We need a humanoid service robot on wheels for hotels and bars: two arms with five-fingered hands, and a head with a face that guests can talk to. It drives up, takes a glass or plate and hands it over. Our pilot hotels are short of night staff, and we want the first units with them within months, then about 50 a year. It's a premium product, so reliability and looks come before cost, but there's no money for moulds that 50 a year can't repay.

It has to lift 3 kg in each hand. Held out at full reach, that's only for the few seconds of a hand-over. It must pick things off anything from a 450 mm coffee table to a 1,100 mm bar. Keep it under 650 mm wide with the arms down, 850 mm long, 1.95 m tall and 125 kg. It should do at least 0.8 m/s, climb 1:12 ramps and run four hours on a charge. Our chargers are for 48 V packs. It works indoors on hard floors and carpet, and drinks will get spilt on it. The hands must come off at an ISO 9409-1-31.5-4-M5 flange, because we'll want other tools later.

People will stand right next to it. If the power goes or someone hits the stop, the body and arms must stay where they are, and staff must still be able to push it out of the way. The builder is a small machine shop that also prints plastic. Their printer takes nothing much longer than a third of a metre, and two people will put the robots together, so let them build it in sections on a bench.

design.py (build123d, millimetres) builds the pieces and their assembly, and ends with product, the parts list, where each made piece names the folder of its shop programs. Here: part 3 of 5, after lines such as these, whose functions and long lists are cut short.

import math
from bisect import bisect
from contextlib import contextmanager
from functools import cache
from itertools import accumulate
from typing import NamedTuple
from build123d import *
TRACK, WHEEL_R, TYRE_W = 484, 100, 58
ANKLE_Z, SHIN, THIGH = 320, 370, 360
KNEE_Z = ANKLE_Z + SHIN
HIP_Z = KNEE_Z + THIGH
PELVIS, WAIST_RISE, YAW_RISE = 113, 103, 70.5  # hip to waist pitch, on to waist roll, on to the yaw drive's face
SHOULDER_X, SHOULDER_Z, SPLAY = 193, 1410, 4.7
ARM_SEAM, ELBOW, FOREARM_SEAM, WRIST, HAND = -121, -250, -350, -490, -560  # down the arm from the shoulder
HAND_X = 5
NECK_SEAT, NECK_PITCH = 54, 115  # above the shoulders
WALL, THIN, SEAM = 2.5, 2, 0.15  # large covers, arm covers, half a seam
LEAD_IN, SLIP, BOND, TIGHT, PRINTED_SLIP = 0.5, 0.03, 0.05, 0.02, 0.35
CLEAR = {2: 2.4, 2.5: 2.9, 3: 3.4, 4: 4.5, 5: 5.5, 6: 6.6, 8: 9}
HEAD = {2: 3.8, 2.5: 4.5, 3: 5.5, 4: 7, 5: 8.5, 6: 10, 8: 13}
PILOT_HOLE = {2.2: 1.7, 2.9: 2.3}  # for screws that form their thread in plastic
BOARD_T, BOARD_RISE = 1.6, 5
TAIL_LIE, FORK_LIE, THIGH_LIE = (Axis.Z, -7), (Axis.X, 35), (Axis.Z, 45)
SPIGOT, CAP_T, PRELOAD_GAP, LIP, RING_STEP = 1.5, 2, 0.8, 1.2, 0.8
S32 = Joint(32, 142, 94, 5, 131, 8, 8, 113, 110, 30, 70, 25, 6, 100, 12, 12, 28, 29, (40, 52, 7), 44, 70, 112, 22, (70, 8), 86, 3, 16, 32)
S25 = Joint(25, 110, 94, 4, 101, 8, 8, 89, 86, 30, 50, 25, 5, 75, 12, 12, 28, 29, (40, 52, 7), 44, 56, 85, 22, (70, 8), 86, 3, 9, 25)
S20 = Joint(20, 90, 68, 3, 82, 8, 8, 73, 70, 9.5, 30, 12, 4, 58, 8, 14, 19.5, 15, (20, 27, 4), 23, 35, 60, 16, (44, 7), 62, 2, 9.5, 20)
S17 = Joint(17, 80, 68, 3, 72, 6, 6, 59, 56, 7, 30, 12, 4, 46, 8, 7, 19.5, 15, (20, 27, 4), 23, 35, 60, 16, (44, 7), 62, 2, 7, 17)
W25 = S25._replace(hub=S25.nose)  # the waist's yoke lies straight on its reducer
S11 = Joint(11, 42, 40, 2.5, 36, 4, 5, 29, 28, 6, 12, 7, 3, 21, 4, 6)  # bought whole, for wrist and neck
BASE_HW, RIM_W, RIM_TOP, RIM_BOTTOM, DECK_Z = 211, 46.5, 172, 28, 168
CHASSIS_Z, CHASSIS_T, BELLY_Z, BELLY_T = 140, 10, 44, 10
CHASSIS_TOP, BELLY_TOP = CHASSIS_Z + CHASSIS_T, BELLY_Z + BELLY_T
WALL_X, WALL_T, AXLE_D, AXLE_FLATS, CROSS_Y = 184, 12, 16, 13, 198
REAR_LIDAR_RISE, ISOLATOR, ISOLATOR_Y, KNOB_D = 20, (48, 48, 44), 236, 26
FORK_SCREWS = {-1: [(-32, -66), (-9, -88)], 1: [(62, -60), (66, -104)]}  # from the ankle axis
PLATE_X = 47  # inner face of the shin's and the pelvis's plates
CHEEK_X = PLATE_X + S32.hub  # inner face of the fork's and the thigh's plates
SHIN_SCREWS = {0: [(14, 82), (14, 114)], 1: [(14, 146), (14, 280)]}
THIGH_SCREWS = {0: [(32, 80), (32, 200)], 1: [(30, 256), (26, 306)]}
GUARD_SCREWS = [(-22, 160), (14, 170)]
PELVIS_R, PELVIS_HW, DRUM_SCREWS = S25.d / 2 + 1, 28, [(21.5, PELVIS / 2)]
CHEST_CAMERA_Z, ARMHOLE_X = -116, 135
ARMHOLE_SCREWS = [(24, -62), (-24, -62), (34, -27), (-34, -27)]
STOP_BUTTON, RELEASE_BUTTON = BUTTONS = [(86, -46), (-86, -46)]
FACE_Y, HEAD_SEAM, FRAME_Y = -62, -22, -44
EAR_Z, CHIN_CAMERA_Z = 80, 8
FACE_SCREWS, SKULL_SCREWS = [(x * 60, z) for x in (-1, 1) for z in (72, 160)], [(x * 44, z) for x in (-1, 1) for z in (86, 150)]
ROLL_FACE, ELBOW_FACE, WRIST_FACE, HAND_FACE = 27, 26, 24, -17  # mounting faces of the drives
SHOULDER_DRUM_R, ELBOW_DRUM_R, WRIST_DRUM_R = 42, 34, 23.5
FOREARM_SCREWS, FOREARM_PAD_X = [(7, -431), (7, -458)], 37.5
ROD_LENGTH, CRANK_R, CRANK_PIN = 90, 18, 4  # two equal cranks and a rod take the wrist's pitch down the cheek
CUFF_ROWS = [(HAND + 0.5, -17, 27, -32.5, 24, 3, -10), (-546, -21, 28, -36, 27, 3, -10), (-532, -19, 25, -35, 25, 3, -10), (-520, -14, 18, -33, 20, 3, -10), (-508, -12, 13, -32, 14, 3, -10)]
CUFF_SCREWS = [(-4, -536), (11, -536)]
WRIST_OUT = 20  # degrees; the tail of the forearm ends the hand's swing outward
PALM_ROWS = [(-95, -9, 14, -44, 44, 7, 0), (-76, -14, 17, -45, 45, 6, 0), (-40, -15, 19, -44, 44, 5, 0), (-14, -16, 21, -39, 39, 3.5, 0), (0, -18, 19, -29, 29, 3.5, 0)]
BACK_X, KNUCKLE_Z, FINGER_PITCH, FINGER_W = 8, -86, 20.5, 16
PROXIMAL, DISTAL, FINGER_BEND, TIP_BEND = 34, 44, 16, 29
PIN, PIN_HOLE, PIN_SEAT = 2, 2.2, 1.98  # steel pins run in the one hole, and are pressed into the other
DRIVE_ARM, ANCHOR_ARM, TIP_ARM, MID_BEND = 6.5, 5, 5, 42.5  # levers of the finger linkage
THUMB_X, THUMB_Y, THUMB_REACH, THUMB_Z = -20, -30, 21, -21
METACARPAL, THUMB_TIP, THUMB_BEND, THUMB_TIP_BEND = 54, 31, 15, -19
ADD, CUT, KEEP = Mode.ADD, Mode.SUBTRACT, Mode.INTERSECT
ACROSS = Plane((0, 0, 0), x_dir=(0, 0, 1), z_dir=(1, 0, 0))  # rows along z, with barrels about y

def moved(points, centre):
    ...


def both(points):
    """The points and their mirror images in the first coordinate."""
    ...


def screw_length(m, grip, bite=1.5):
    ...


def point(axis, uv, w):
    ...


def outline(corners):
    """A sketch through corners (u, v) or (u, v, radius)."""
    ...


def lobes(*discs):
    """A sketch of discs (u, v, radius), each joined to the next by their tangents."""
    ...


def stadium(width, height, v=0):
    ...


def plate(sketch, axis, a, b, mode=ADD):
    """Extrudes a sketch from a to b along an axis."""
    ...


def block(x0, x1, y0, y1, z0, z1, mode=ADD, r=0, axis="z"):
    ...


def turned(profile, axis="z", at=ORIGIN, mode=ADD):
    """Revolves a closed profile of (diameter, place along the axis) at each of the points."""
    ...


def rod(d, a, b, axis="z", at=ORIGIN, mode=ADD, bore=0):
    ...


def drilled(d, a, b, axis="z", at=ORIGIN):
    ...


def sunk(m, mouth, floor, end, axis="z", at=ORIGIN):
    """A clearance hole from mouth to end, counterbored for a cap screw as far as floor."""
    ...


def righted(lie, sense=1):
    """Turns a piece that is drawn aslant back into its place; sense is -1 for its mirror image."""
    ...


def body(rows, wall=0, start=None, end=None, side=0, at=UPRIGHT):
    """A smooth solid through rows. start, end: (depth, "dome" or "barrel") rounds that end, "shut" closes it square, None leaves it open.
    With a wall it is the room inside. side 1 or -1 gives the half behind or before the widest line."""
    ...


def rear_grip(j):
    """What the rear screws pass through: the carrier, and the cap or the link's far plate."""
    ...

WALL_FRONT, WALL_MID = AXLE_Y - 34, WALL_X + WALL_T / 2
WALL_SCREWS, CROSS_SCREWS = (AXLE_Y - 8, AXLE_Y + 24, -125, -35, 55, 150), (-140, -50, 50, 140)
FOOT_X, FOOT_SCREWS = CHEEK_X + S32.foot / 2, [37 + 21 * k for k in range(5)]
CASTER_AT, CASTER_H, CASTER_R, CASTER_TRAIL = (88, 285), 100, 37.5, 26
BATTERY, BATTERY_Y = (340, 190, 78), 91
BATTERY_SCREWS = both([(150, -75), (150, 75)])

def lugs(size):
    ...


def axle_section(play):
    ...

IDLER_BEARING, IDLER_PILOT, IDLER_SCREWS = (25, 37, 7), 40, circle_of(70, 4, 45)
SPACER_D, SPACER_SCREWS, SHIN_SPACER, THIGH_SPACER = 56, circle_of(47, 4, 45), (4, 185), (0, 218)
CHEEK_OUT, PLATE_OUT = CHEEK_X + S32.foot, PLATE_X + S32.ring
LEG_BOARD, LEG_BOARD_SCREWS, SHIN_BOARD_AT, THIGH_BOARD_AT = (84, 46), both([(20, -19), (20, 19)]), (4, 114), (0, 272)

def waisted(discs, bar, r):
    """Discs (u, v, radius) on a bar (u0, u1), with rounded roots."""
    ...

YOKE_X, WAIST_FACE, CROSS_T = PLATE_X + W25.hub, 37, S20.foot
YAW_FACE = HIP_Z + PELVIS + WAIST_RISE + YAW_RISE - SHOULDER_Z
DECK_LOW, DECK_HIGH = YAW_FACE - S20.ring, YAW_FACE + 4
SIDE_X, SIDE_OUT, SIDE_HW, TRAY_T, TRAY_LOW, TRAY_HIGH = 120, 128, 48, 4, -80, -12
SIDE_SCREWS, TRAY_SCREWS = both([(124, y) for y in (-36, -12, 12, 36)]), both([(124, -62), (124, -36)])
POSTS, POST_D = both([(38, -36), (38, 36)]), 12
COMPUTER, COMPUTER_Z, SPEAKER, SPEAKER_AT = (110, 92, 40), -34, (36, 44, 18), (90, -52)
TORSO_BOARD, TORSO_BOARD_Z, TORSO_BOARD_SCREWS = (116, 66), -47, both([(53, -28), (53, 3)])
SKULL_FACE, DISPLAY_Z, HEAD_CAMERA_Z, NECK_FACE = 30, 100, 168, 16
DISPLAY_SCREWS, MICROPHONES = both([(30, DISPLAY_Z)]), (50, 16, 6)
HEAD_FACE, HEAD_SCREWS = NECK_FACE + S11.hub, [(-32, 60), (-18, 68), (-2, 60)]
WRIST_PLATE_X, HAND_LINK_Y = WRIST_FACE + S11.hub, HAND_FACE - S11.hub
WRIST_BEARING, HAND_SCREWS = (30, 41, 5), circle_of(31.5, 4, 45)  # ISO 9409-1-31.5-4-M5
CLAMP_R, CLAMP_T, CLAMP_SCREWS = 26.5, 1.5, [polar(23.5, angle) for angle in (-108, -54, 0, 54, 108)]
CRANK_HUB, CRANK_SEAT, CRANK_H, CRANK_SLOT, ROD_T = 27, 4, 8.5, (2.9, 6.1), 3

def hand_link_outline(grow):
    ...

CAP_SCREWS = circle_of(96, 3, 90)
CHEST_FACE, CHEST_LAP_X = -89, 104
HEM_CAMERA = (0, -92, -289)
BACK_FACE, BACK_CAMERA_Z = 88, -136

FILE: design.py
@cache
def make_cuff(side):
    """The black cover over the hand's flange; its front half runs up over the link to the wrist."""
    front = HAND_LINK_Y - S11.foot
    with BuildPart() as part:
        add(body(CUFF_ROWS, side=side))
        if side < 0:
            plate(hand_link_outline(2), "y", front - 3.5, HAND_LINK_Y - 1)
        with BuildPart(mode=CUT):
            add(body(CUFF_ROWS, THIN, side=side))
            block(-40, 40, -50, front, -600, -400, CUT)
            if side > 0:
                rod(7.5, HAND_LINK_Y, 40, "y", CUFF_SCREWS, CUT)
        drilled(2 * WRIST_DRUM_R + 2, HAND_LINK_Y - 1, 40, "y", [(0, WRIST)])
        block(7, 40, HAND_LINK_Y - 1, 40, WRIST - 26, WRIST, CUT)
        with BuildSketch(Plane(Pos(0, 0, WRIST) * Rot(0, 90 + WRIST_OUT, 0)).offset(WRIST_FACE - 1)) as tail:
            Circle(33)
        extrude(tail.sketch, 30, mode=CUT)  # room for the forearm's tail
        if side < 0:
            plate(hand_link_outline(0.3), "y", front, 0, CUT)
            block(HAND_X - 12.5, HAND_X + 12.5, front, 0, HAND, WRIST - 50, CUT)
            drilled(PILOT_HOLE[2.2], front - 4.5, front, "y", CUFF_SCREWS)
            block(-30, HAND_X + THUMB_X + HORN_SCREWS[0][0] + 2.3, -50, 0, HAND, HAND + 1.8, CUT)  # passes the thumb's screws
        else:
            rod(7.5, HAND_LINK_Y, CUFF_ROWS[0][6] + 1, "y", CUFF_SCREWS)
            sunk(2.5, 40, HAND_LINK_Y + 3, HAND_LINK_Y, "y", CUFF_SCREWS)
            drilled(7, 5, 40, "y", [(HAND_X - 1.5, -528)])  # cable way
    return part.part


# ================================================================ the hand. Pins and levers are (x, z); a finger bends about +y
def swung(uv, angle):
    a = math.radians(angle)
    return uv[0] * math.cos(a) + uv[1] * math.sin(a), uv[1] * math.cos(a) - uv[0] * math.sin(a)


FINGERS = {name: (k - 1.5) * FINGER_PITCH for k, name in enumerate(("index", "middle", "ring", "little"))}
DRIVE_PIN, ANCHOR_PIN = swung((DRIVE_ARM, 0), -MID_BEND), swung((-ANCHOR_ARM, 0), MID_BEND)
TIP_PIN = swung((TIP_ARM, 0), FINGER_BEND - TIP_BEND - MID_BEND)
THUMB_ANCHOR, THUMB_TIP_PIN = swung((6.5, 0), THUMB_BEND + 8), swung((-6.5, 0), -THUMB_TIP_BEND - 8)
FINGER_LINK_END = moved([swung(TIP_PIN, FINGER_BEND + TIP_BEND)], swung((0, -PROXIMAL), FINGER_BEND))[0]
THUMB_LINK_END = moved([swung(THUMB_TIP_PIN, THUMB_BEND + THUMB_TIP_BEND)], swung((0, -METACARPAL), THUMB_BEND))[0]
FINGER_LINK, THUMB_LINK, LINK_T = math.dist(ANCHOR_PIN, FINGER_LINK_END), math.dist(THUMB_ANCHOR, THUMB_LINK_END), 1.2
PUSHER, PUSHER_X, PUSHER_Z = (11, 12, 40), 6, KNUCKLE_Z + 10.5  # the finger actuator's case
POCKET_GAP = PRINTED_SLIP / 2  # for the glue round an actuator or servo in its printed pocket
HAND_BOARD, HAND_BOARD_AT = (56, 19), (2, -22)
HAND_BOARD_SCREWS, BACK_SCREWS = both([(24.5, 0)]), both([(FINGER_PITCH, -44), (FINGER_PITCH, -68)])
HAND_PLUGS = {"fingers": both([(9.5, -5.7), (23.5, -5.7)]), "thumb": both([(7, -5.7)]), "arm": (0, 4.5)}
THUMB_HW, THUMB_CHEEK, THUMB_LEADS = 10, 12, (-7, -29)
CHEEK_T, PIVOT, THUMB_FOOT = 6, 3, -37  # each thumb axis runs on its servo at one end, and on a steel pivot at the other
HORN, HORN_SCREWS = (16, 6, 3), both([(5.5, 0)])  # the steel bar on a servo's output
HORN_SLOT = HORN[1] + 0.2  # a push fit in printed nylon
KNUCKLE_PINS, KNUCKLE_ROD, OUTER_LUG = moved([(0, 0), ANCHOR_PIN], (0, KNUCKLE_Z)), 88, 2 * FINGER_PITCH - 3  # the rods are pressed into the two outer lugs
PROXIMAL_ROWS = [(-PROXIMAL - 6.5, -7.5, 7.5, -6.5, 6.5, 4, 0), (-26, -7.6, 7.6, -7, 7, 3.5, 0), (-13, -8, 8, -8, 8, 3.5, 0), (8.5, -8, 8, -8.4, 8.4, 5, 0)]
DISTAL_ROWS = [(-DISTAL, -5.5, 5.5, -4.5, 4.5, 2.6, 0), (-30, -6.5, 6.5, -5.2, 5.2, 2.8, 0), (-21, -7.2, 7.2, -6.6, 6.4, 3, 0), (-13, -7, 7, -6, 6, 3.2, 0), (7, -7.5, 7.5, -7, 7, 4, 0)]
METACARPAL_ROWS = [(-METACARPAL - 6, -8.5, 8.5, -6, 6, 4, 0), (-46, -9, 9, -9, 9.5, 3.5, 0), (-30, -10, 10, -11, 11, 4, 0), (-12, -10, 10, -12, 12, 4, 0), (10.4, -10, 10, -10.4, 10.4, 5, 0)]
THUMB_TIP_ROWS = [(-THUMB_TIP, -7, 7, -6, 6, 2.6, 0), (-16, -8.2, 8.2, -8, 8, 3, 0), (7, -8.5, 8.5, -7, 7, 5, 0)]
PAD, PAD_X, PAD_Z = (7, 12, 1), -4, -33


@cache
def make_palm():
    with BuildPart() as part:
        add(body(PALM_ROWS))
        block(BACK_X, 30, -50, 50, -100, -9, CUT)
        block(-20, 30, -50, 50, -100, KNUCKLE_Z - 6, CUT)
        turned([(0, 0), (20 - PRINTED_SLIP, 0), (20 - PRINTED_SLIP, 2), (19, 2.5), (0, 2.5)])
        thumb = (THUMB_X, THUMB_Y)
        drilled(2, -50, 50, "y", [(-14.5, z) for z in range(-73, -54, 4)])  # grooves for grip
        drilled(19.5, -42, -6, "z", [thumb])
        block(-20, -8.5, -50, THUMB_Y, -72, -6, CUT)
        block(-20, -4.5, -50, THUMB_Y + 0.5, THUMB_Z - 10, -6, CUT)
        plate(lobes((*thumb, 9.5), (-6, -20, 8)), "z", -CHEEK_T - 0.5, -0.5)
        plate(lobes((*thumb, 6), (-6, -22, 8)), "z", THUMB_FOOT - 4.4, THUMB_FOOT - 0.4)
        block(THUMB_X - 12, THUMB_X + HORN[0] / 2 + 0.2, THUMB_Y - HORN_SLOT / 2, THUMB_Y + HORN_SLOT / 2, -CHEEK_T - 1, -HORN[2] - 0.5, CUT)
        drilled(CLEAR[2], -CHEEK_T, 0, "z", moved(HORN_SCREWS, thumb))
        drilled(PIVOT - SLIP, THUMB_FOOT - 5, THUMB_FOOT, "z", [thumb])
        drilled(4.6, -8, 0, "z", HAND_SCREWS)
        drilled(7, -14, 3)
        drilled(4, -20, 0, "x", [THUMB_LEADS])
        block(HAND_BOARD_AT[0], 30, -29, 29, HAND_BOARD_AT[1] - 10.5, HAND_BOARD_AT[1] + 10.5, CUT)
        block(-8, 30, -21.7, 21.7, HAND_BOARD_AT[1] - 10.5, HAND_BOARD_AT[1] + 10.5, CUT)
        drilled(PILOT_HOLE[2.2], HAND_BOARD_AT[0] - 7, BACK_X, "x", moved(HAND_BOARD_SCREWS, (0, HAND_BOARD_AT[1])))
        drilled(PILOT_HOLE[2.2], 0, BACK_X, "x", BACK_SCREWS)
        for y in FINGERS.values():
            block(PUSHER_X - PUSHER[0] / 2, 30, y - PUSHER[1] / 2 - POCKET_GAP, y + PUSHER[1] / 2 + POCKET_GAP, PUSHER_Z - POCKET_GAP, PUSHER_Z + PUSHER[2] + POCKET_GAP, CUT)
            block(PUSHER_X - 2.5, 30, y - 3.5, y + 3.5, PUSHER_Z - 5, HAND_BOARD_AT[1] - 5, CUT)
            block(-20, 30, y - FINGER_W / 2 - 0.3, y + FINGER_W / 2 + 0.3, -100, KNUCKLE_Z + 9.2, CUT)
        drilled(PIN_SEAT, -50, 50, "y", KNUCKLE_PINS)
        drilled(PIN_HOLE, -OUTER_LUG, OUTER_LUG, "y", KNUCKLE_PINS)
    return part.part


@cache
def make_hand_back():
    with BuildPart() as part:
        add(body(PALM_ROWS))
        block(-30, BACK_X, -50, 50, -100, 5, CUT)
        block(0, 30, -50, 50, -9.2, 5, CUT)
        block(0, 15.5, -29, 29, HAND_BOARD_AT[1] - 12, HAND_BOARD_AT[1] + 10.5, CUT)
        for y in FINGERS.values():
            block(0, PUSHER_X + PUSHER[0] / 2 + 0.2, y - PUSHER[1] / 2 - 0.3, y + PUSHER[1] / 2 + 0.3, PUSHER_Z - 3, HAND_BOARD_AT[1] - 5, CUT)
        block(0, 11, -39.5, 39.5, -100, PUSHER_Z - 0.5, CUT)
        sunk(2.5, 30, BACK_X + 3, BACK_X, "x", BACK_SCREWS)
    return part.part


@cache
def make_hand_board():
    with BuildPart() as part:
        block(-HAND_BOARD[0] / 2, HAND_BOARD[0] / 2, -HAND_BOARD[1] / 2, HAND_BOARD[1] / 2, 0, BOARD_T)
        drilled(2.4, 0, BOARD_T, "z", HAND_BOARD_SCREWS)
    return part.part


@cache
def make_proximal():
    with BuildPart() as part:
        add(body(PROXIMAL_ROWS, start=(6.5, "barrel"), end=(8.4, "barrel"), at=ACROSS))
        block(-10, 10, -4.2, 4.2, -10, 10, CUT)
        block(-10, 10, -4.2, 4.2, -50, -PROXIMAL + 9, CUT)
        block(-5.5, 5.5, -1.5, 1.5, -50, 0, CUT)
        with BuildSketch() as relief:  # the anchor pin passes here
            add(outline([(0, 0), (-5, 9), (-12, 9), (-12, -7.5), (-5, -7.5)]))
            Circle(ANCHOR_ARM - 1.4, mode=CUT)
        plate(relief.sketch, "y", -10, 10, CUT)
        drilled(PIN_HOLE, -10, 10, "y")
        drilled(PIN_SEAT, -10, 10, "y", [DRIVE_PIN, (0, -PROXIMAL)])
    return part.part


@cache
def make_distal():
    with BuildPart() as part:
        add(body(DISTAL_ROWS, start=(6, "dome"), end=(7, "barrel"), at=ACROSS))
        with BuildSketch() as fork:  # room for the proximal's cheeks
            Circle(7.4)
            add(outline([(8, 10), (8, -3), (0, -7), (-12, -11.5), (-12, 10)]))
        for s in (1, -1):
            plate(fork.sketch, "y", s * 3.9, s * 10, CUT)
        block(-10, 10, -0.8, 0.8, -8.5, 10, CUT)
        block(-10, PAD_X, -10, 10, -50, PAD_Z + 7, CUT)
        drilled(PIN_HOLE, -10, 10, "y")
        drilled(PIN_SEAT, -10, 10, "y", [TIP_PIN])
    return part.part


@cache
def make_pad():
    with BuildPart() as part:
        block(-PAD[0] / 2, PAD[0] / 2, -PAD[1] / 2, PAD[1] / 2, 0, PAD[2], ADD, 3)
    return part.part


@cache
def make_coupling_link(length):
    with BuildPart() as part:
        plate(waisted([(0, 0, 2.3), (0, length, 2.3)], (-1.2, 1.2), 1), "z", 0, LINK_T)
        drilled(PIN + 0.1, 0, LINK_T, "z", [(0, 0), (0, length)])
    return part.part


@cache
def make_thumb_base():
    """Swings about z with its servo, and carries the thumb between its two cheeks."""
    axis, out, far = (-THUMB_REACH, THUMB_Z), THUMB_CHEEK + CHEEK_T, -THUMB_HW - 0.3
    with BuildPart() as part:
        turned([(0, -7), (17, -7), (18, -7.5), (18, -12), (17, -13), (18, -14), (18, -33), (13, THUMB_FOOT), (0, THUMB_FOOT)])
        block(-8.5, 0, far - 4.7, THUMB_CHEEK + 3, THUMB_Z - 8, THUMB_Z + 8)
        plate(lobes((*axis, 9), (-8, THUMB_Z, 8)), "y", THUMB_CHEEK, out)
        plate(lobes((*axis, 6), (-8.2, THUMB_Z, 7.9)), "y", far - 4.7, far)
        drilled(13 + 2 * POCKET_GAP, -31, -6)
        drilled(3, 0, 10, "y", [(0, -31.5)])  # cable way
        block(axis[0] - HORN_SLOT / 2, axis[0] + HORN_SLOT / 2, THUMB_CHEEK, THUMB_CHEEK + HORN[2], THUMB_Z - 10, THUMB_Z + 10, CUT)
        drilled(CLEAR[2], THUMB_CHEEK, out, "y", [(axis[0], THUMB_Z + u) for u, _ in HORN_SCREWS])
        drilled(PIN_SEAT, THUMB_CHEEK, out, "y", moved([THUMB_ANCHOR], axis))
        drilled(PIVOT - SLIP, far - 5, far, "y", [axis])
        drilled(PIVOT + 0.2, THUMB_FOOT, THUMB_FOOT + 4)
    return part.part


@cache
def make_metacarpal():
    with BuildPart() as part:
        add(body(METACARPAL_ROWS, start=(6, "barrel"), end=(10.4, "barrel"), at=ACROSS))
        block(-6 - POCKET_GAP, 6 + POCKET_GAP, -6, 12, -26 - POCKET_GAP, 6 + POCKET_GAP, CUT)
        with BuildSketch() as fork:  # room for the tip's cheeks
            with Locations((0, -METACARPAL)):
                Circle(9.4)
            add(outline([(-14, -METACARPAL + 8), (14, -METACARPAL + 8), (14, -70), (-14, -70)]))
        for s in (1, -1):
            plate(fork.sketch, "y", s * 3.9, s * 12, CUT)
        drilled(PIN_HOLE, -12, 12, "y", [(0, -METACARPAL)])
        drilled(PIVOT + 0.2, -12, -6, "y")
    return part.part


@cache
def make_thumb_tip():
    with BuildPart() as part:
        add(body(THUMB_TIP_ROWS, start=(8, "dome"), end=(7, "barrel"), at=ACROSS))
        block(-12, 12, -4.2, 4.2, -8.5, 10, CUT)
        rod(4.6, 4.2, THUMB_HW + 0.2, "y", [THUMB_TIP_PIN])
        block(5, 12, -10, 10, -40, -13, CUT)
        drilled(PIN_SEAT, -12, 12, "y", [(0, 0), THUMB_TIP_PIN])
    return part.part


# ================================================================ bought parts, by their outsides
@cache
def make_screw(m, length):
    """ISO 4762."""
    with BuildPart() as part:
        turned([(0, m), (HEAD[m] - 0.2 * m, m), (HEAD[m], 0.9 * m), (HEAD[m], 0), (m, 0), (m, 0.12 * m - length), (0.76 * m, -length), (0, -length)])
        with BuildSketch(Plane.XY.offset(m)):
            RegularPolygon(0.4 * m, 6, major_radius=False)
        extrude(amount=-0.55 * m, mode=CUT)
    return part.part


@cache
def make_tapping_screw(d, length):
    with BuildPart() as part:
        turned([(0, 0.83 * d), (1.25 * d, 0.83 * d), (1.9 * d, 0.48 * d), (1.9 * d, 0), (d, 0), (d, 0.8 * d - length), (0.2 * d, -length), (0, -length)])
    return part.part


@cache
def make_pin(d, length):
    with BuildPart() as part:
        turned([(0, 0), (0.8 * d, 0), (d, 0.1 * d), (d, length - 0.1 * d), (0.8 * d, length), (0, length)])
    return part.part


@cache
def make_drive_stud():
    """ISO 8746, 2 x 6."""
    with BuildPart() as part:
        turned([(0, 1.3), (2, 1.1), (3.6, 0.3), (3.6, 0), (PIN, 0), (PIN, -5.7), (1.6, -6), (0, -6)])
    return part.part


@cache
def make_nut(locking=False):
    """ISO 4032 M12, or ISO 7040 with its nylon ring."""
    with BuildPart() as part:
        with BuildSketch():
            RegularPolygon(9, 6, major_radius=False)
            Circle(6, mode=CUT)
        extrude(amount=10.8)
        if locking:
            turned([(12, 10.8), (16.9, 10.8), (16.9, 13.1), (14.4, 14.4), (12, 14.4)])
    return part.part


@cache
def make_unit(size, m):
    """A boxed unit that stands on z = 0, with a lug at each end."""
    with BuildPart() as part:
        w, d, h = size
        block(-w / 2, w / 2, -d / 2, d / 2, 0, h, ADD, 2)
        plate(stadium(w + 20, 10), "z", 0, 2)
        drilled(CLEAR[m], 0, 2, "z", lugs(size))
    return part.part

@cache
def make_computer():
    with BuildPart() as part:
        w, d, h = COMPUTER
        block(-w / 2, w / 2, -d / 2, d / 2, 0, h, ADD, 6)
        plate(stadium(w + 20, 10, 14), "z", 0, 2)
        drilled(CLEAR[3], 0, 2, "z", moved(lugs(COMPUTER), (0, 14)))
        rod(64, h - 3, h, mode=CUT, bore=26)  # its fan
    return part.part


@cache
def make_battery():
    with BuildPart() as part:
        w, d, h = BATTERY
        block(-w / 2, w / 2, -d / 2, d / 2, 0, h, ADD, 8)
        drilled(5, 0, 10, "z", BATTERY_SCREWS)
    return part.part


HUB_R, HUB_IN, AXLE_THREAD, WASHER_T = 80, TRACK / 2 - WALL_X - WALL_T, 19, 2.5


@cache
def make_hub_stator():
    """With its axle, which points to -z from the wheel's middle."""
    with BuildPart() as part:
        turned([(0, 20), (130, 20), (130, -TYRE_W / 2 + 1), (26, -TYRE_W / 2 + 1), (26, -HUB_IN), (0, -HUB_IN)])
        plate(axle_section(0), "z", -HUB_IN - WALL_T + 0.5, -HUB_IN)
        rod(12, -HUB_IN - WALL_T - AXLE_THREAD, -HUB_IN)
    return part.part


@cache
def make_hub_rotor():
    with BuildPart() as part:
        side = TYRE_W / 2 - 1
        turned([(0, side), (2 * HUB_R, side), (2 * HUB_R, -side), (130.1, -side), (130.1, 20.1), (0, 20.1)])
        drilled(3, side, side - 8, "z", CAP_SCREWS)
    return part.part


@cache
def make_tyre():
    with BuildPart() as part:
        rod(2 * WHEEL_R, -TYRE_W / 2, TYRE_W / 2, bore=2 * HUB_R)
        fillet(part.edges().filter_by(GeomType.CIRCLE).group_by(SortBy.RADIUS)[-1], 3)
    return part.part


@cache
def make_caster_stem():
    with BuildPart() as part:
        turned([(0, CASTER_H - 16), (30, CASTER_H - 16), (30, CASTER_H - 8), (46, CASTER_H - 8), (46, CASTER_H), (12, CASTER_H), (12, CHASSIS_TOP + 14), (0, CHASSIS_TOP + 14)])
    return part.part


@cache
def make_caster_fork():
    with BuildPart() as part:
        rod(46, CASTER_H - 19, CASTER_H - 8.1)
        plate(outline([(-16, CASTER_H - 17), (-10, 60), (CASTER_TRAIL - 2, CASTER_R - 12, 6), (CASTER_TRAIL + 14, CASTER_R - 2, 6), (16, CASTER_H - 17)]), "x", -17, 17)
        block(-14.2, 14.2, -40, 60, 0, CASTER_H - 21, CUT)
        drilled(30.1, CASTER_H - 16.1, CASTER_H)
        rod(10, -16, 16, "x", [(CASTER_TRAIL, CASTER_R)])
    return part.part


@cache
def make_caster_wheel():
    with BuildPart() as part:
        rod(2 * CASTER_R, -14, 14, "x", bore=10.1)
        fillet(part.edges().filter_by(GeomType.CIRCLE).group_by(SortBy.RADIUS)[-1], 5)
    return part.part


@cache
def make_lidar():
    """Its lugs lie between z = 0 and 2."""
    with BuildPart() as part:
        turned([(0, 0), (40, 0), (40, 23), (38, 24), (38, 26), (0, 26)])
        for s in (1, -1):
            plate(lobes((s * 10, 8.5, 4), (s * 20, 17, 4)), "z", 0, 2)
        drilled(CLEAR[3], 0, 2, "z", both([(20, 17)]))
    return part.part


@cache
def make_depth_camera():
    """Looks along +z from z = 0."""
    with BuildPart() as part:
        block(-45, 45, -12.5, 12.5, -25, 0, ADD, 6)
        plate(stadium(104, 9), "z", -2, 0)
        drilled(CLEAR[3], -2, 0, "z", both([(48, 0)]))
        drilled(7, -1, 0, "z", both([(24, 0), (6, 0)]))
    return part.part


@cache
def make_wide_camera():
    with BuildPart() as part:
        rod(12, -14, 4)
        fillet(part.edges().sort_by(Axis.Z)[-1], 4)
    return part.part


@cache
def make_display():
    """A flexible panel on its curved carrier; the carrier's back is y = 0."""
    with BuildPart() as part:
        with BuildSketch() as plan:
            with BuildLine():
                ThreePointArc((-50, -26), (0, -46), (50, -26))
                Polyline((50, -26), (40, 0), (-40, 0), (-50, -26))
            make_face()
        plate(plan.sketch, "z", -34, 34)
        drilled(3, -8, 0, "y", [(x, 0) for x, _ in DISPLAY_SCREWS])
    return part.part


@cache
def make_stop_button():
    with BuildPart() as part:
        turned([(0, -28), (16, -28), (16, 0), (22, 0), (22, 7), (30, 8), (30, 13), (24, 16), (0, 17)])
    return part.part


@cache
def make_release_button():
    with BuildPart() as part:
        turned([(0, -28), (16, -28), (16, 0), (20, 0), (20, 3), (14, 3), (14, 4.5), (0, 4.5)])
    return part.part


@cache
def make_isolator():
    """It hangs by its lugs; the knob stands on their side, toward -z."""
    with BuildPart() as part:
        add(make_unit(ISOLATOR, 4))
        rod(KNOB_D, 0, CHASSIS_Z - DECK_Z - 2)
        block(-KNOB_D / 2 + 1, KNOB_D / 2 - 1, -4, 4, CHASSIS_Z - DECK_Z - 12, CHASSIS_Z - DECK_Z - 2, ADD, 3)
        drilled(5, -4, 4, "y", [(0, CHASSIS_Z - DECK_Z - 7)])  # for a padlock
    return part.part


@cache
def make_pusher_case():
    with BuildPart() as part:
        w, d, h = PUSHER
        block(-w / 2, w / 2, -d / 2, d / 2, 0, h)
        drilled(4.1, 0, 22)
    return part.part


@cache
def make_pusher_rod():
    """Its fork is open toward -x, and takes the finger's drive pin at z = 0."""
    with BuildPart() as part:
        block(-3.4, 3.4, -3, 3, -2.6, 2.6)
        block(-4, 1.8, -3, 3, -PIN / 2 - 0.03, PIN / 2 + 0.03, CUT)
        rod(4, 2, 26)
    return part.part


@cache
def make_swing_servo():
    with BuildPart() as part:
        rod(13, -24, 0)
        drilled(6.1, -5.1, 0)
    return part.part


@cache
def make_flex_servo():
    with BuildPart() as part:
        block(-6, 6, -26, 6, -15.5, 0)
        drilled(6.1, -5.1, 0)
    return part.part


@cache
def make_servo_output(height):
    with BuildPart() as part:
        length, width, thick = HORN
        rod(6, -5, height - thick)
        block(-length / 2, length / 2, -width / 2, width / 2, height - thick, height, ADD, 2)
        drilled(2, height - thick, height, "z", HORN_SCREWS)
    return part.part


# ================================================================ where each copy stands, what it moves with, and when it goes in
places, bodies, joins, joints, loops, couples, drives, tools, order = {}, {"base": []}, [], [], [], [], [], [], []
benches = [order]
HERE, X, Y, Z = Location(), Vector(1, 0, 0), Vector(0, 1, 0), Vector(0, 0, 1)
SIDES = {1: "left", -1: "right"}


def numbers(v):
    return [round(c, 4) for c in v]


def where(frame, *p):
    return (frame * Pos(*p)).position


def toward(frame, way):
    return where(frame, way) - frame.position


def facing(axis, way, uv=(0, 0), w=0):
    """The place of a piece whose z points along an axis of the frame."""
    return Location(Plane(point(axis, uv, w), x_dir=point(axis, (1, 0), 0), z_dir=point(axis, (0, 0), way)))


def copy_of(name, link, at):
    places.setdefault(name, []).append(at)
    bodies.setdefault(link, []).append(copy := f"{name}-{len(places[name])}")
    return copy


def step(copies, way=None, travel=60, **how):
    benches[-1].append({"put": list(copies), **({"from": numbers(way), "travel": travel} if way is not None else {}), **how})
    return copies


def put(name, link, at, way=None, travel=60, **how):
    return step([copy_of(name, link, at)], way, travel, **how)[0]


@contextmanager
def bench(name, way, travel, **how):
    """What is put inside is built aside, and then goes in as one."""
    benches.append([])
    yield
    steps = benches.pop()
    benches[-1].append({"group": name, "steps": steps})
    step(["@" + name], way, travel, **how)


def screws(m, length, link, frame, axis, at, w, way):
    """Screws whose heads bear at w on an axis of the frame, and come from the side way."""
    name = f"{'Tapping screw ' if m in PILOT_HOLE else 'Screw M'}{m}x{length}"
    return step([copy_of(name, link, frame * facing(axis, way, uv, w)) for uv in at], toward(frame, point(axis, (0, 0), way)), length + 30)


def join(how, a, *others):
    joins.extend([a, b, how] for b in others)


def hinge(name, on, moves, frame, axis, span=None, at=(0, 0, 0), kind="hinge"):
    joints.append({"name": name, "type": kind, "on": on, "moves": moves, "at": numbers(where(frame, at)), "axis": numbers(toward(frame, axis)), **({"range": list(span)} if span else {})})


def driven(name, by, rated, peak, speed, brake=True):
    drives.append({"joint": name, "by": by, "rated": rated, "peak": peak, "speed": speed, "brake": brake})


def bearing(name, outer_link, inner_link, at, way):
    return step([copy_of(f"{name} outer ring", outer_link, at), copy_of(f"{name} inner ring", inner_link, at)], way, 45)


BEARINGS = {32: "6808", 20: "6704", 14: "6702"}
RATINGS = {(32, 120): (178, 459), (25, 120): (87, 217), (25, 160): (87, 229), (20, 160): (52, 120), (20, 100): (52, 107), (17, 120): (31, 70), (14, 100): (16, 37)}  # N m, rated and peak
mounts = {}


def drive(name, j, ratio, speed, fixed, link, turning, output_link, cap=None, travel=None):
    """Builds a drive and screws it into its ring. fixed, turning: the places of its housing and of its output."""
    n, shared, rotor, front = j.size, j.shared, f"{name} rotor", toward(fixed, Z)
    gear, width, size, flanged = f"Reducer {j.gear}-{ratio}", j.bearing[2], BEARINGS[shared], j.hub > j.nose
    with bench(f"{name} drive", -front, travel or j.hub + 12):
        housing = put(f"Housing {n}", link, fixed)
        first = bearing(f"Bearing {size}", link, rotor, fixed * Pos(0, 0, -j.reducer - width), -front)
        stator = put(f"Stator {j.motor}", link, fixed, -front)
        with bench(f"{name} rotor and shaft", -front, 70):
            shaft = put(f"Rotor shaft {shared}", rotor, fixed)
            magnets = put(f"Magnet rotor {j.motor}", rotor, fixed, -front)
            second = bearing(f"Bearing {size}", link, rotor, fixed * Pos(0, 0, j.carrier_z - width), -front)
        with bench(f"{name} carrier and washer", -front, 60):
            put(f"Carrier {n}", link, fixed)
            put(f"Wave washer {size}", link, fixed, front, 20)
        # The brake's disc and the wave generator are each pressed on while the shaft's other end stands on the anvil.
        _, disc = step([copy_of(f"Brake {shared}", link, fixed), copy_of(f"Brake {shared} disc", rotor, fixed)], -front, 35)
        wave = put(f"{gear} wave generator", rotor, fixed, front, 30)
        case, output = copy_of(f"{gear} case", link, fixed), copy_of(f"{gear} output", output_link, turning)
        if flanged:
            step([case, output], front, 30)
        # Shaft and dowel are pressed aside, so that no force passes the crossed rollers: a flange lies on the anvil itself,
        # and a reducer's output ring is held down on a sleeve that stands in the wave generator's empty room.
        with bench(f"{name} output", front, j.length + 15):
            if not flanged:
                step([case, output])
            tube = put("Waist output shaft" if j is W25 else f"Output shaft {n}", output_link, turning, None if flanged else front, j.length + 15)
            dowel = put(f"Dowel {j.dowel}", output_link, turning * Pos(*j.dowel_hole[0], j.hub - 1.5 * j.dowel), front, 20)
        motor_ring = put(f"Motor encoder ring {shared}", rotor, fixed, -front, 25)
        put(f"Driver board {shared}", link, fixed * Rot(0, 0, j.clock) * facing("z", -1, w=j.board_z), -front, 25)
        screws(j.board_bolt, screw_length(j.board_bolt, j.brake_z - j.board_z + BOARD_T), link, fixed, "z", j.board_holes, j.board_z - BOARD_T, -1)
        output_ring = put(f"Output encoder ring {shared}", output_link, turning, -front, 20)
        if cap:
            back = fixed if "drum" in cap else fixed * Pos(0, 0, -j.length - CAP_T)
            closing = put(cap, link, back, -front, j.length + 15)
            if "drum" not in cap:
                join("press", closing, put(f"Cable bush {shared}", link, back, -front, 15))
            screws(j.bolt, screw_length(j.bolt, rear_grip(j)), link, fixed, "z", j.rear_holes, -j.length - CAP_T, -1)
    screws(j.bolt, screw_length(j.bolt, j.ring - j.bolt + j.reducer), link, fixed, "z", j.mount_holes, j.ring - j.bolt, 1)
    join("press", shaft, first[1], second[1], wave, disc)
    join("press", *((tube, dowel) if flanged else (output, tube, dowel)))
    join("glue", housing, first[0], stator), join("glue", shaft, magnets, motor_ring), join("glue", tube, output_ring)  # anaerobic retaining compound
    hinge(rotor, link, rotor, fixed, Z)
    couples.append({"follows": rotor, "drive": name, "ratio": ratio + 1, "between": [wave, output], "unit": True})
    driven(name, [stator, magnets], *RATINGS[n, ratio], speed)
    mounts[name] = j, fixed, link, turning, output_link


def actuator(name, kind, fixed, link, turning, output_link, joint=None):
    """A bought actuator of the wrist or the neck, screwed into its ring."""
    pair = step([copy_of(f"{kind} actuator", link, fixed), copy_of(f"{kind} actuator output", output_link, turning)], -toward(fixed, Z), 50)
    screws(S11.bolt, 8, link, fixed, "z", S11.mount_holes, S11.ring - S11.bolt, 1)
    driven(joint or name, pair, *((5, 12, 180) if kind == "Wrist" else (2, 4, 120, False)))
    mounts[name] = S11, fixed, link, turning, output_link


def fasten(name, under=None):
    """Screws the driven link to a drive's output."""
    j, _, _, turning, link = mounts[name]
    under = under or j.foot - j.out_bolt
    screws(j.out_bolt, screw_length(j.out_bolt, under + (j.hub - j.nose if j.reducer else 0), 1.3), link, turning, "z", j.out_holes, j.hub + under, 1)


def unit(name, link, frame, m, at):
    put(name, link, frame, toward(frame, Z))
    screws(m, 8 if m > 3 else 5, link, frame, "z", at, 2, 1)


def on_spacers(name, link, frame, at, rise, length, thick=BOARD_T):
    step([copy_of(f"Spacer {rise}", link, frame * Pos(*uv, 0)) for uv in at], toward(frame, Z), 25)
    put(name, link, frame * Pos(0, 0, rise), toward(frame, Z), 40)
    screws(3, length, link, frame, "z", at, rise + thick, 1)


def depth_camera(link, frame, face, way, z):
    """A depth camera behind its window in a cover; gives the window."""
    put("Depth camera", link, frame * facing("y", way, (0, z), face - way * 8), toward(frame, Y * -way), 40)
    screws(2.9, 6.5, link, frame, "y", both([(48, z)]), face - way * 10, -way)
    return put("Window", link, frame * facing("y", way, (0, z), face), toward(frame, Y * way), 20)


ANKLE_AT, KNEE_AT, HIP_AT, TORSO_AT = (Pos(0, 0, z) for z in (ANKLE_Z, KNEE_Z, HIP_Z, SHOULDER_Z))
WAIST_AT, ROLL_AT, HEAD_AT = Pos(0, 0, HIP_Z + PELVIS), Pos(0, 0, HIP_Z + PELVIS + WAIST_RISE), Pos(0, 0, SHOULDER_Z + NECK_PITCH)
HALF_TURN, UPSIDE_DOWN, OUTPUT_X = Rot(0, 0, 180), Rot(0, 180, 0), facing("x", 1, w=PLATE_X)
SHIN_BOARD, THIGH_BOARD = ANKLE_AT * facing("x", -1, SHIN_BOARD_AT, PLATE_X), KNEE_AT * facing("x", 1, THIGH_BOARD_AT, -CHEEK_X)
HALVES = {-1: "front", 1: "back"}


def lay_chassis():
    put("Chassis plate", "base", Pos(0, 0, CHASSIS_Z))
    step([copy_of("Axle wall", "base", Pos(s * WALL_MID, 0, 0)) for s in SIDES] + [copy_of("Cross wall", "base", Pos(0, CROSS_Y, 0))], -Z, 30)
    screws(6, 20, "base", HERE, "z", both([(WALL_MID, y) for y in WALL_SCREWS]) + [(x, CROSS_Y) for x in CROSS_SCREWS], CHASSIS_TOP, 1)


def far_cheek(name, link, frame, centres, board=None):
    """A far cheek with its trunnions; gives the trunnions."""
    with bench(name.lower(), -X, 45):
        put(name, link, frame)
        if board:
            on_spacers("Leg board", link, board, LEG_BOARD_SCREWS, BOARD_RISE, 12)
        stubs = step([copy_of("Trunnion", link, frame * facing("x", 1, c, -CHEEK_X)) for c in centres], X, 20)
        screws(5, 14, link, frame, "x", [p for c in centres for p in moved(IDLER_SCREWS, c)], -CHEEK_X - 7, -1)
    return stubs


def far_plate(name, link, frame, j, ends):
    """The plate that closes the drives of a link; ends: the height of each, and the link it turns on if it has a bearing there. Gives the bearings' inner rings."""
    with bench(name.lower(), -X, 20):
        closing = put(name, link, frame)
        rings = [bearing("Bearing 6805", link, other, frame * facing("x", 1, (0, z), -PLATE_OUT), -X) for z, other in ends if other]
    screws(j.bolt, screw_length(j.bolt, rear_grip(j)), link, frame, "x", [p for z, _ in ends for p in moved(j.rear_holes, (0, z))], j.bolt - PLATE_OUT, -1)
    join("press", closing, *(outer for outer, _ in rings))
    return [inner for _, inner in rings]


def lay_leg():
    hinge("ankle", "base", "shin", ANKLE_AT, X, (0, 75))
    hinge("knee", "shin", "thigh", KNEE_AT, -X, (0, 140))
    hinge("hip", "thigh", "pelvis", HIP_AT, X, (-20, 100))
    hinge("waist pitch", "pelvis", "waist yoke", WAIST_AT, X, (-10, 30))
    hinge("waist roll", "waist yoke", "waist cross", ROLL_AT, Y, (-15, 15))
    put("Fork drive cheek", "base", ANKLE_AT, Z, 20)
    screws(6, 22, "base", HERE, "z", [(FOOT_X, y) for y in FOOT_SCREWS], CHASSIS_Z, -1)
    with bench("shin frame", -X, 30):
        put("Shin drive plate", "shin", ANKLE_AT)
        on_spacers("Leg board", "shin", SHIN_BOARD, LEG_BOARD_SCREWS, BOARD_RISE, 12)
        drive("ankle", S32, 120, 45, ANKLE_AT * OUTPUT_X * HALF_TURN, "shin", ANKLE_AT * OUTPUT_X, "base")
        drive("knee", S32, 120, 60, KNEE_AT * OUTPUT_X, "shin", KNEE_AT * OUTPUT_X, "thigh")
        put("Shin spacer", "shin", ANKLE_AT * facing("x", 1, SHIN_SPACER), -X, 20)
        rings = far_plate("Shin far plate", "shin", ANKLE_AT, S32, [(0, "base"), (SHIN, "thigh")])
        for s in SIDES:
            screws(4, 10, "shin", ANKLE_AT, "x", moved(SPACER_SCREWS, SHIN_SPACER), s * (PLATE_X + 4), s)
    fasten("ankle")
    stubs = far_cheek("Fork far cheek", "base", ANKLE_AT, [(0, 0)])
    screws(6, 22, "base", HERE, "z", [(-FOOT_X, y) for y in FOOT_SCREWS], CHASSIS_Z, -1)
    put("Thigh drive plate", "thigh", KNEE_AT, X, 20)
    fasten("knee")
    put("Thigh spacer", "thigh", KNEE_AT * facing("x", 1, THIGH_SPACER), -X, 20)
    put("Knee guard", "thigh", KNEE_AT, -X, 170)
    with bench("pelvis frame", -X, 30):
        put("Pelvis drive plate", "pelvis", HIP_AT)
        drive("hip", S25, 120, 60, HIP_AT * OUTPUT_X * HALF_TURN, "pelvis", HIP_AT * OUTPUT_X, "thigh")
        drive("waist pitch", W25, 160, 60, WAIST_AT * OUTPUT_X, "pelvis", WAIST_AT * OUTPUT_X, "waist yoke")
        rings += far_plate("Pelvis far plate", "pelvis", HIP_AT, S25, [(0, "thigh"), (PELVIS, None)])
        put("Hip drum", "pelvis", HIP_AT, Y, 70), put("Hip drum", "pelvis", HIP_AT * HALF_TURN, -Y, 70)
        for s in SIDES:
            screws(2.9, 13, "pelvis", HIP_AT, "x", both(DRUM_SCREWS), s * (PLATE_X + 4), s)
    fasten("hip")
    stubs += far_cheek("Thigh far plate", "thigh", KNEE_AT, [(0, 0), (0, THIGH)], THIGH_BOARD)
    for stub, ring in zip(stubs, rings):
        join("glue", stub, ring)
    for s in SIDES:
        screws(4, 10, "thigh", KNEE_AT, "x", moved(SPACER_SCREWS, THIGH_SPACER), s * (CHEEK_X + 4), s)
        screws(2.9, 13, "thigh", KNEE_AT, "x", GUARD_SCREWS, s * (CHEEK_X + 4), s)
    with bench("yoke and roll drive", X, 20):
        put("Waist yoke", "waist yoke", WAIST_AT)
        roll = ROLL_AT * facing("y", 1, w=WAIST_FACE)
        drive("waist roll", S20, 160, 60, roll * HALF_TURN, "waist yoke", roll, "waist cross", "Cap 20")
    fasten("waist pitch")


def lay_leg_covers():
    for link, frame, lower_lie, lap, holes, face in (("shin", ANKLE_AT, HERE, Y, SHIN_SCREWS, PLATE_OUT), ("thigh", KNEE_AT, righted(THIGH_LIE), -Y, THIGH_SCREWS, CHEEK_OUT)):
        for side, half in HALVES.items():
            with bench(f"{link} {half} cover", Y * side, 110):
                join("glue", put(f"{link.title()} lower {half} cover", link, frame * lower_lie), put(f"{link.title()} upper {half} cover", link, frame, lap * side, 20))
            for s in SIDES:
                screws(3, 8, link, frame, "x", [(side * y, z) for y, z in holes[0] + holes[1]], s * (face + THIN), s)
    put("Fork front cover", "base", ANKLE_AT * righted(FORK_LIE), -Y, 126)
    for s, side in SIDES.items():
        put(f"{side.title()} fork back cover", "base", ANKLE_AT, Y, 126)
        screws(3, 8, "base", ANKLE_AT, "x", FORK_SCREWS[-1] + FORK_SCREWS[1], s * (CHEEK_OUT + THIN), s)


def lay_torso():
    hinge("waist yaw", "waist cross", "torso", TORSO_AT, Z, (-90, 90), (0, 0, YAW_FACE))
    hinge("neck yaw", "torso", "neck", TORSO_AT, Z, (-70, 70), (0, 0, NECK_SEAT))
    hinge("neck pitch", "neck", "head", HEAD_AT, X, (-20, 35))
    with bench("torso frame", Y, 20):
        put("Torso deck", "torso", TORSO_AT)
        yaw = TORSO_AT * facing("z", -1, w=YAW_FACE)
        drive("waist yaw", S20, 100, 90, yaw * Rot(0, 0, -90), "torso", yaw, "waist cross", "Cap 20")
        step([copy_of("Neck post", "torso", TORSO_AT * Pos(*uv, 0)) for uv in POSTS], Z, 20)
        for s, side in SIDES.items():
            frame = TORSO_AT * (HERE if s > 0 else HALF_TURN)
            with bench(f"{side} torso side", X * s, 90):
                put("Torso side", "torso", frame)
                pitch = TORSO_AT * facing("x", s, w=s * SIDE_X)
                drive(f"{side} shoulder pitch", S17, 120, 120, pitch, "torso", pitch, f"{side} shoulder", "Cap 17")
        screws(4, 18, "torso", TORSO_AT, "z", SIDE_SCREWS, DECK_LOW, -1)
        screws(4, 14, "torso", TORSO_AT, "z", POSTS, DECK_LOW + 4, -1)
        put("Waist cross", "waist cross", ROLL_AT, -Z, 20)
        fasten("waist yaw")
        with bench("neck plate and actuator", Z, 60):
            put("Neck plate", "torso", TORSO_AT)
            actuator("neck yaw", "Neck", TORSO_AT * Pos(0, 0, NECK_SEAT), "torso", TORSO_AT * Pos(0, 0, NECK_SEAT), "neck")
        screws(4, 12, "torso", TORSO_AT, "z", POSTS, NECK_SEAT + S11.ring, 1)
    fasten("waist roll")
    for side in HALVES:
        put("Tray", "torso", TORSO_AT * facing("y", -1, w=side * SIDE_HW + TRAY_T * (side > 0)), Y * side, 20)
        screws(3, 10, "torso", TORSO_AT, "y", TRAY_SCREWS, side * (SIDE_HW + TRAY_T), side)
    front = TORSO_AT * facing("y", -1, w=-SIDE_HW - TRAY_T)
    on_spacers("Torso board", "torso", front * Pos(0, TORSO_BOARD_Z, 0), TORSO_BOARD_SCREWS, BOARD_RISE, 10)
    for uv in both([SPEAKER_AT]):
        unit("Speaker", "torso", front * Pos(*uv, 0), 3, lugs(SPEAKER))
    unit("Computer", "torso", TORSO_AT * HALF_TURN * facing("y", -1, (0, COMPUTER_Z), -SIDE_HW - TRAY_T), 3, moved(lugs(COMPUTER), (0, 14)))
    put("Neck bracket", "neck", TORSO_AT, Z, 20)
    fasten("neck yaw", S11.foot)
    pitch = HEAD_AT * facing("x", 1, w=NECK_FACE)
    actuator("neck pitch", "Wrist", pitch, "neck", pitch, "head")  # its brake keeps the head from nodding
    with bench("head frame and sensors", X, 20):
        put("Head frame", "head", HEAD_AT)
        put("Head bracket", "head", HEAD_AT, X, 20)
        screws(2.9, 16, "head", HEAD_AT, "x", HEAD_SCREWS, HEAD_FACE + S11.foot, 1)
        put("Display", "head", HEAD_AT * Pos(0, FRAME_Y, DISPLAY_Z), -Y, 20)
        screws(3, 10, "head", HEAD_AT, "y", DISPLAY_SCREWS, FRAME_Y + 4, 1)
        put("Depth camera", "head", HEAD_AT * facing("y", -1, (0, HEAD_CAMERA_Z), FRAME_Y - 6), -Y, 40)
        screws(2.9, 9.5, "head", HEAD_AT, "y", both([(48, HEAD_CAMERA_Z)]), FRAME_Y - 6, -1)
        put("Microphone array", "head", HEAD_AT * facing("y", 1, (0, 134), FRAME_Y + 9), Y, 80)
        screws(2.9, 9.5, "head", HEAD_AT, "y", moved(lugs(MICROPHONES), (0, 134)), FRAME_Y + 11, 1)
    fasten("neck pitch")


def lay_torso_covers():
    with bench("chest", -Y, 120):
        shell = put("Torso front", "torso", TORSO_AT)
        wings = [put(f"{side.title()} chest wing", "torso", TORSO_AT, -Y, 20) for side in SIDES.values()]
        with bench("chest panel and camera", -Y, 110):
            panel = put("Chest panel", "torso", TORSO_AT)
            join("glue", panel, depth_camera("torso", TORSO_AT, CHEST_FACE, -1, CHEST_CAMERA_Z))
        with bench("hem and camera", -Z, 80):
            trim = put("Hem trim", "torso", TORSO_AT)
            join("glue", trim, put("Wide-angle camera", "torso", TORSO_AT * facing("z", -1, HEM_CAMERA[:2], HEM_CAMERA[2] - 1), -Z, 25))
        join("glue", shell, panel, trim, *wings)
        join("glue", panel, *wings, put("Neck cover front", "torso", TORSO_AT, Z, 60))
    with bench("back", Y, 120):
        shell, upper = put("Torso lower back", "torso", TORSO_AT), put("Torso upper back", "torso", TORSO_AT, Y, 20)
        join("glue", shell, upper, put("Wide-angle camera", "torso", TORSO_AT * facing("y", 1, (0, BACK_CAMERA_Z), BACK_FACE + 14), Y, 20))
        for name, uv in zip(("Stop button", "Release button"), BUTTONS):
            put(name, "torso", TORSO_AT * facing("y", 1, uv, BACK_FACE), Y, 50)
            put(f"{name} nut", "torso", TORSO_AT * facing("y", -1, uv, BACK_FACE - 3), -Y, 35)
        join("glue", upper, put("Neck cover back", "torso", TORSO_AT, Z, 60))
    for s in SIDES:
        put("Armhole plate", "torso", TORSO_AT * Pos(s * (ARMHOLE_X + 1.5) - 1.5, 0, 0), X * s, 20)
        screws(3, 16, "torso", TORSO_AT, "x", ARMHOLE_SCREWS, s * (ARMHOLE_X + 3), s)
    with bench("face", -Y, 70):
        ring = put("Face ring", "head", HEAD_AT)
        join("glue", ring, put("Wide-angle camera", "head", HEAD_AT * facing("y", -1, (0, CHIN_CAMERA_Z), FACE_Y - 17), -Y, 20), put("Visor", "head", HEAD_AT, -Y, 30))
    screws(2.9, 13, "head", HEAD_AT, "y", FACE_SCREWS, FRAME_Y + 4, 1)
    with bench("skull and ears", Y, 110):
        skull = put("Skull", "head", HEAD_AT)
        join("glue", skull, put("Wide-angle camera", "head", HEAD_AT * facing("y", 1, (0, 150), 90), Y, 20), *(put(f"{side.title()} ear", "head", HEAD_AT, X * s, 30) for s, side in SIDES.items()))
    screws(2.9, 13, "head", HEAD_AT, "y", SKULL_SCREWS, SKULL_FACE + 3, 1)


def link_between(frame, a, b, y):
    """The place of a coupling link from pin a to pin b; it lies from y to y + LINK_T."""
    return frame * Location(Plane((a[0], y, a[1]), x_dir=Vector(b[0] - a[0], 0, b[1] - a[1]).cross(Y) * -1, z_dir=Y)) * HALF_TURN


def pin(length, link, frame, uv, start, way, *held):
    copy = put(f"Pin {PIN}x{length}", link, frame * facing("y", 1, uv, start), toward(frame, Y * way), length + 12)
    join("press", copy, *held)


def lay_hand(s, frame):
    """frame: at the flange. The right hand's fingers are the left's, turned about z."""
    side, hand = SIDES[s], f"{SIDES[s]} hand"
    flip, Side = (HERE if s > 0 else HALF_TURN), side.title()
    palm = put(f"{Side} palm", hand, frame)
    join("press", palm, *step([copy_of("Insert M3", hand, frame * Pos(*uv, 0)) for uv in HAND_SCREWS], toward(frame, Z), 15))
    for finger, y in FINGERS.items():
        name, root = f"{side} {finger}", frame * Pos(0, y, KNUCKLE_Z) * flip
        first = root * Rot(0, FINGER_BEND, 0)
        second = first * Pos(0, 0, -PROXIMAL) * Rot(0, TIP_BEND, 0)
        reach = Vector(FINGER_LINK_END[0] - ANCHOR_PIN[0], 0, FINGER_LINK_END[1] - ANCHOR_PIN[1]).normalized()
        with bench(f"{name} finger", toward(root, -Z), 30):
            proximal = put("Proximal phalanx", name, first)
            with bench(f"{name} tip and link", toward(root, reach), 60):
                distal = put("Distal phalanx", f"{name} tip", second)
                join("glue", distal, put("Finger pad", f"{name} tip", second * facing("x", -1, (0, PAD_Z), PAD_X), toward(second, -X), 10))
                put("Finger link", f"{name} link", link_between(root, ANCHOR_PIN, FINGER_LINK_END, -LINK_T / 2), toward(root, -reach), 20)
                pin(6, f"{name} tip", second, TIP_PIN, -3, 1, distal)
            pin(14, name, first, (0, -PROXIMAL), -7, 1, proximal)
            pin(14, name, first, DRIVE_PIN, -7, 1, proximal)
        hinge(name, hand, name, root, Y, (-FINGER_BEND, 85 - FINGER_BEND))
        hinge(f"{name} tip", name, f"{name} tip", second, Y)
        hinge(f"{name} link", hand, f"{name} link", root, Y, at=point("y", ANCHOR_PIN, 0))
        loops.append({"between": [f"{name} link", f"{name} tip"], "at": numbers(where(second, point("y", TIP_PIN, 0))), "axis": numbers(toward(root, Y))})
    for uv in ((0, 0), ANCHOR_PIN):
        pin(KNUCKLE_ROD, hand, frame * Pos(0, 0, KNUCKLE_Z) * flip, uv, -KNUCKLE_ROD / 2, 1, palm)
    for finger, y in FINGERS.items():
        name, root, (x, z) = f"{side} {finger}", frame * Pos(0, y, KNUCKLE_Z) * flip, swung(DRIVE_PIN, FINGER_BEND)
        pair = step([copy_of("Finger actuator", hand, root * Pos(PUSHER_X, 0, PUSHER_Z - KNUCKLE_Z)), copy_of("Finger actuator rod", f"{name} rod", root * Pos(PUSHER_X, 0, z))], toward(root, X), 25)
        join("glue", palm, pair[0])
        hinge(f"{name} rod", hand, f"{name} rod", root, -Z, at=(PUSHER_X, 0, z + 15), kind="slide")
        loops.append({"type": "slot", "between": [f"{name} rod", name], "at": numbers(where(root, x, 0, z)), "axis": numbers(toward(root, Y)), "along": numbers(toward(root, X))})
        driven(name, pair, 0.45, 0.8, 100)

    swing, thumb, tip, link = (f"{side} thumb{part}" for part in (" swing", "", " tip", " link"))
    base = frame * Pos(s * THUMB_X, THUMB_Y, 0)
    root = base * Pos(-s * THUMB_REACH, 0, THUMB_Z)
    first = root * Rot(0, s * THUMB_BEND, 0)
    second = first * Pos(0, 0, -METACARPAL) * Rot(0, s * THUMB_TIP_BEND, 0)
    anchor, end, tip_pin = ((s * u, v) for u, v in (THUMB_ANCHOR, THUMB_LINK_END, THUMB_TIP_PIN))
    with bench(f"{side} thumb and base", toward(frame, X * -s), 40):
        carrier = put(f"{Side} thumb base", swing, base)
        servo = step([copy_of("Swing servo", swing, base * Pos(0, 0, -7)), copy_of("Swing servo output", hand, base * Pos(0, 0, -7))], toward(base, Z), 30)
        join("glue", carrier, servo[0]), driven(swing, servo, 0.6, 1.2, 80)
        with bench(f"{side} thumb bones", toward(root, -Z), 30):
            bone = put("Metacarpal", thumb, first)
            servo = step([copy_of("Flex servo", thumb, first * facing("y", 1, w=9.5) * HALF_TURN), copy_of("Flex servo output", swing, horn := root * facing("y", 1, w=9.5) * Rot(0, 0, 90))], toward(root, Y), 25)
            join("glue", bone, servo[0]), driven(thumb, servo, 0.6, 1.2, 80)
            last = put(f"{Side} thumb tip", tip, second, toward(second, -Z), 25)
            join("glue", last, put("Finger pad", tip, second * facing("x", s, (0, -20), s * 5), toward(second, X * s), 10))
            pin(14, tip, second, (0, 0), -7, -1, last)
            put("Thumb link", link, link_between(root, anchor, end, THUMB_HW + 0.5), toward(root, -Z), 20)
            join("press", last, put("Link stud", tip, second * facing("y", 1, tip_pin, THUMB_HW + LINK_T + 0.7), toward(second, Y), 15))
        pin(8, swing, root, anchor, THUMB_HW + 0.2, 1, carrier)
        join("press", carrier, put("Thumb pivot", swing, root * facing("y", 1, w=-THUMB_HW - 5), toward(root, -Y), 15))
        screws(2, 6, swing, horn, "z", HORN_SCREWS, THUMB_CHEEK + CHEEK_T - 9.5, 1)
    join("press", palm, put("Thumb pivot", hand, base * Pos(0, 0, THUMB_FOOT - 4.4), toward(base, -Z), 15))
    screws(2, 6, hand, base, "z", HORN_SCREWS, -0.5, 1)
    hinge(swing, hand, swing, base, Z * s, (0, 90), (0, 0, -7))
    hinge(thumb, swing, thumb, root, Y * -s, (-45, 10))
    hinge(tip, thumb, tip, second, Y)
    hinge(link, swing, link, root, Y, at=point("y", anchor, THUMB_HW + 1))
    loops.append({"between": [link, tip], "at": numbers(where(second, point("y", tip_pin, THUMB_HW + 1))), "axis": numbers(toward(root, Y))})

    put("Hand board", hand, frame * flip * facing("x", 1, (0, HAND_BOARD_AT[1]), HAND_BOARD_AT[0]), toward(frame, X * s), 25)
    screws(2.2, 6.5, hand, frame * flip, "x", moved(HAND_BOARD_SCREWS, (0, HAND_BOARD_AT[1])), HAND_BOARD_AT[0] + BOARD_T, 1)
    put("Hand back", hand, frame * flip, toward(frame, X * s), 20)
    screws(2.2, 9.5, hand, frame * flip, "x", BACK_SCREWS, BACK_X + 3, 1)
    tools.append({"on": palm, "at": numbers(where(frame, -s * 30, 0, -70)), "payload_kg": 3})


def arm_frame(s):
    return Pos(s * SHOULDER_X, 0, SHOULDER_Z) * Rot(0, -s * SPLAY, 0)


def lay_forearm(s, arm):
    side, Side = SIDES[s], SIDES[s].title()
    elbow, forearm, wrist, hand, crank, rod_link = (f"{side} {link}" for link in ("elbow", "forearm", "wrist", "hand", "wrist crank", "wrist rod"))
    outer = arm * (HERE if s > 0 else HALF_TURN)
    centre = arm * Pos(0, 0, WRIST) * (HERE if s > 0 else UPSIDE_DOWN)
    out, motor = toward(outer, X), (0, WRIST + ROD_LENGTH)
    put("Forearm link", elbow, arm)
    turn = facing("z", -1, w=FOREARM_SEAM + S11.ring)
    actuator(forearm, "Wrist", arm * turn, elbow, outer * turn, forearm)
    link = put("Wrist link", forearm, outer, toward(arm, -Z), 20)
    fasten(forearm, S11.foot)
    pitch = outer * facing("x", 1, motor, WRIST_FACE)
    actuator(crank, "Wrist", pitch, forearm, pitch, crank, f"{wrist} pitch")
    rings = bearing("Wrist bearing", forearm, wrist, outer * facing("x", -1, (0, WRIST), WRIST_PLATE_X), out)
    put("Bearing clamp", forearm, outer * facing("x", 1, (0, WRIST), WRIST_PLATE_X), out, 15)
    screws(2, 6, forearm, outer, "x", moved(CLAMP_SCREWS, (0, WRIST)), WRIST_PLATE_X + CLAMP_T, 1)
    with bench(f"{wrist} drum", -out, 20):
        yoke = put("Wrist yoke", wrist, centre)
        roll = facing("y", -1, w=HAND_FACE)
        actuator(f"{wrist} roll", "Wrist", centre * roll, wrist, arm * Pos(0, 0, WRIST) * roll, hand)
    join("glue", link, rings[0]), join("glue", yoke, rings[1])  # retaining compound: the crossed rollers have no play to give to a press fit
    axles = {wrist: (0, WRIST), crank: motor}
    with bench(f"{wrist} cranks and rod", out, 15):
        put("Wrist rod", rod_link, outer * facing("x", 1, (-CRANK_R, WRIST), WRIST_PLATE_X + (sum(CRANK_SLOT) - ROD_T) / 2))
        for moving, uv in axles.items():
            at = outer * facing("x", 1, uv, WRIST_PLATE_X)
            join("press", put("Wrist crank", moving, at, toward(outer, Y), 15), put("Crank pin", moving, at * Pos(-CRANK_R, 0, 0.5), out, 15))
    for moving, uv in axles.items():
        screws(S11.out_bolt, 8, moving, outer, "x", moved(S11.out_holes, uv), WRIST_PLATE_X + CRANK_SEAT, 1)
    with bench(f"{hand} and link", toward(arm, -Y), 70):
        flange = arm * Pos(s * HAND_X, 0, HAND)
        lay_hand(s, flange)
        put(f"{Side} hand link", hand, arm, toward(arm, Z), 20)
        step([copy_of("Washer M3", hand, flange * Pos(*uv, 6)) for uv in HAND_SCREWS], toward(flange, Z), 20)
        screws(3, 12, hand, flange, "z", HAND_SCREWS, 6.5, 1)
    fasten(f"{wrist} roll")
    for half in HALVES:
        put(f"{Side} cuff {HALVES[half]}", hand, arm, toward(arm, Y * half), 60)
    screws(2.2, 13, hand, arm, "y", [(s * x, z) for x, z in CUFF_SCREWS], HAND_LINK_Y + 3, 1)
    for half in HALVES:
        put(f"Forearm cover {'AB'[half > 0]}", forearm, outer, toward(outer, Y * half), 50)
        screws(2.5, 6, forearm, outer, "x", [(half * y, z) for y, z in FOREARM_SCREWS], FOREARM_PAD_X + THIN, 1)
    hinge(forearm, elbow, forearm, arm, Z * s, (-90, 90), (0, 0, FOREARM_SEAM))
    hinge(f"{wrist} pitch", forearm, wrist, arm, -X, (-35, 35), (s * (WRIST_PLATE_X - 2), 0, WRIST))
    hinge(crank, forearm, crank, arm, -X, at=(s * WRIST_FACE, *motor))
    rod_x = WRIST_PLATE_X + sum(CRANK_SLOT) / 2
    hinge(rod_link, wrist, rod_link, outer, X, at=(rod_x, -CRANK_R, WRIST))
    loops.append({"between": [rod_link, crank], "at": numbers(where(outer, rod_x, -CRANK_R, motor[1])), "axis": numbers(out)})
    hinge(f"{wrist} roll", wrist, hand, arm, Y * s, (-WRIST_OUT, 70 - WRIST_OUT), (0, 0, WRIST))
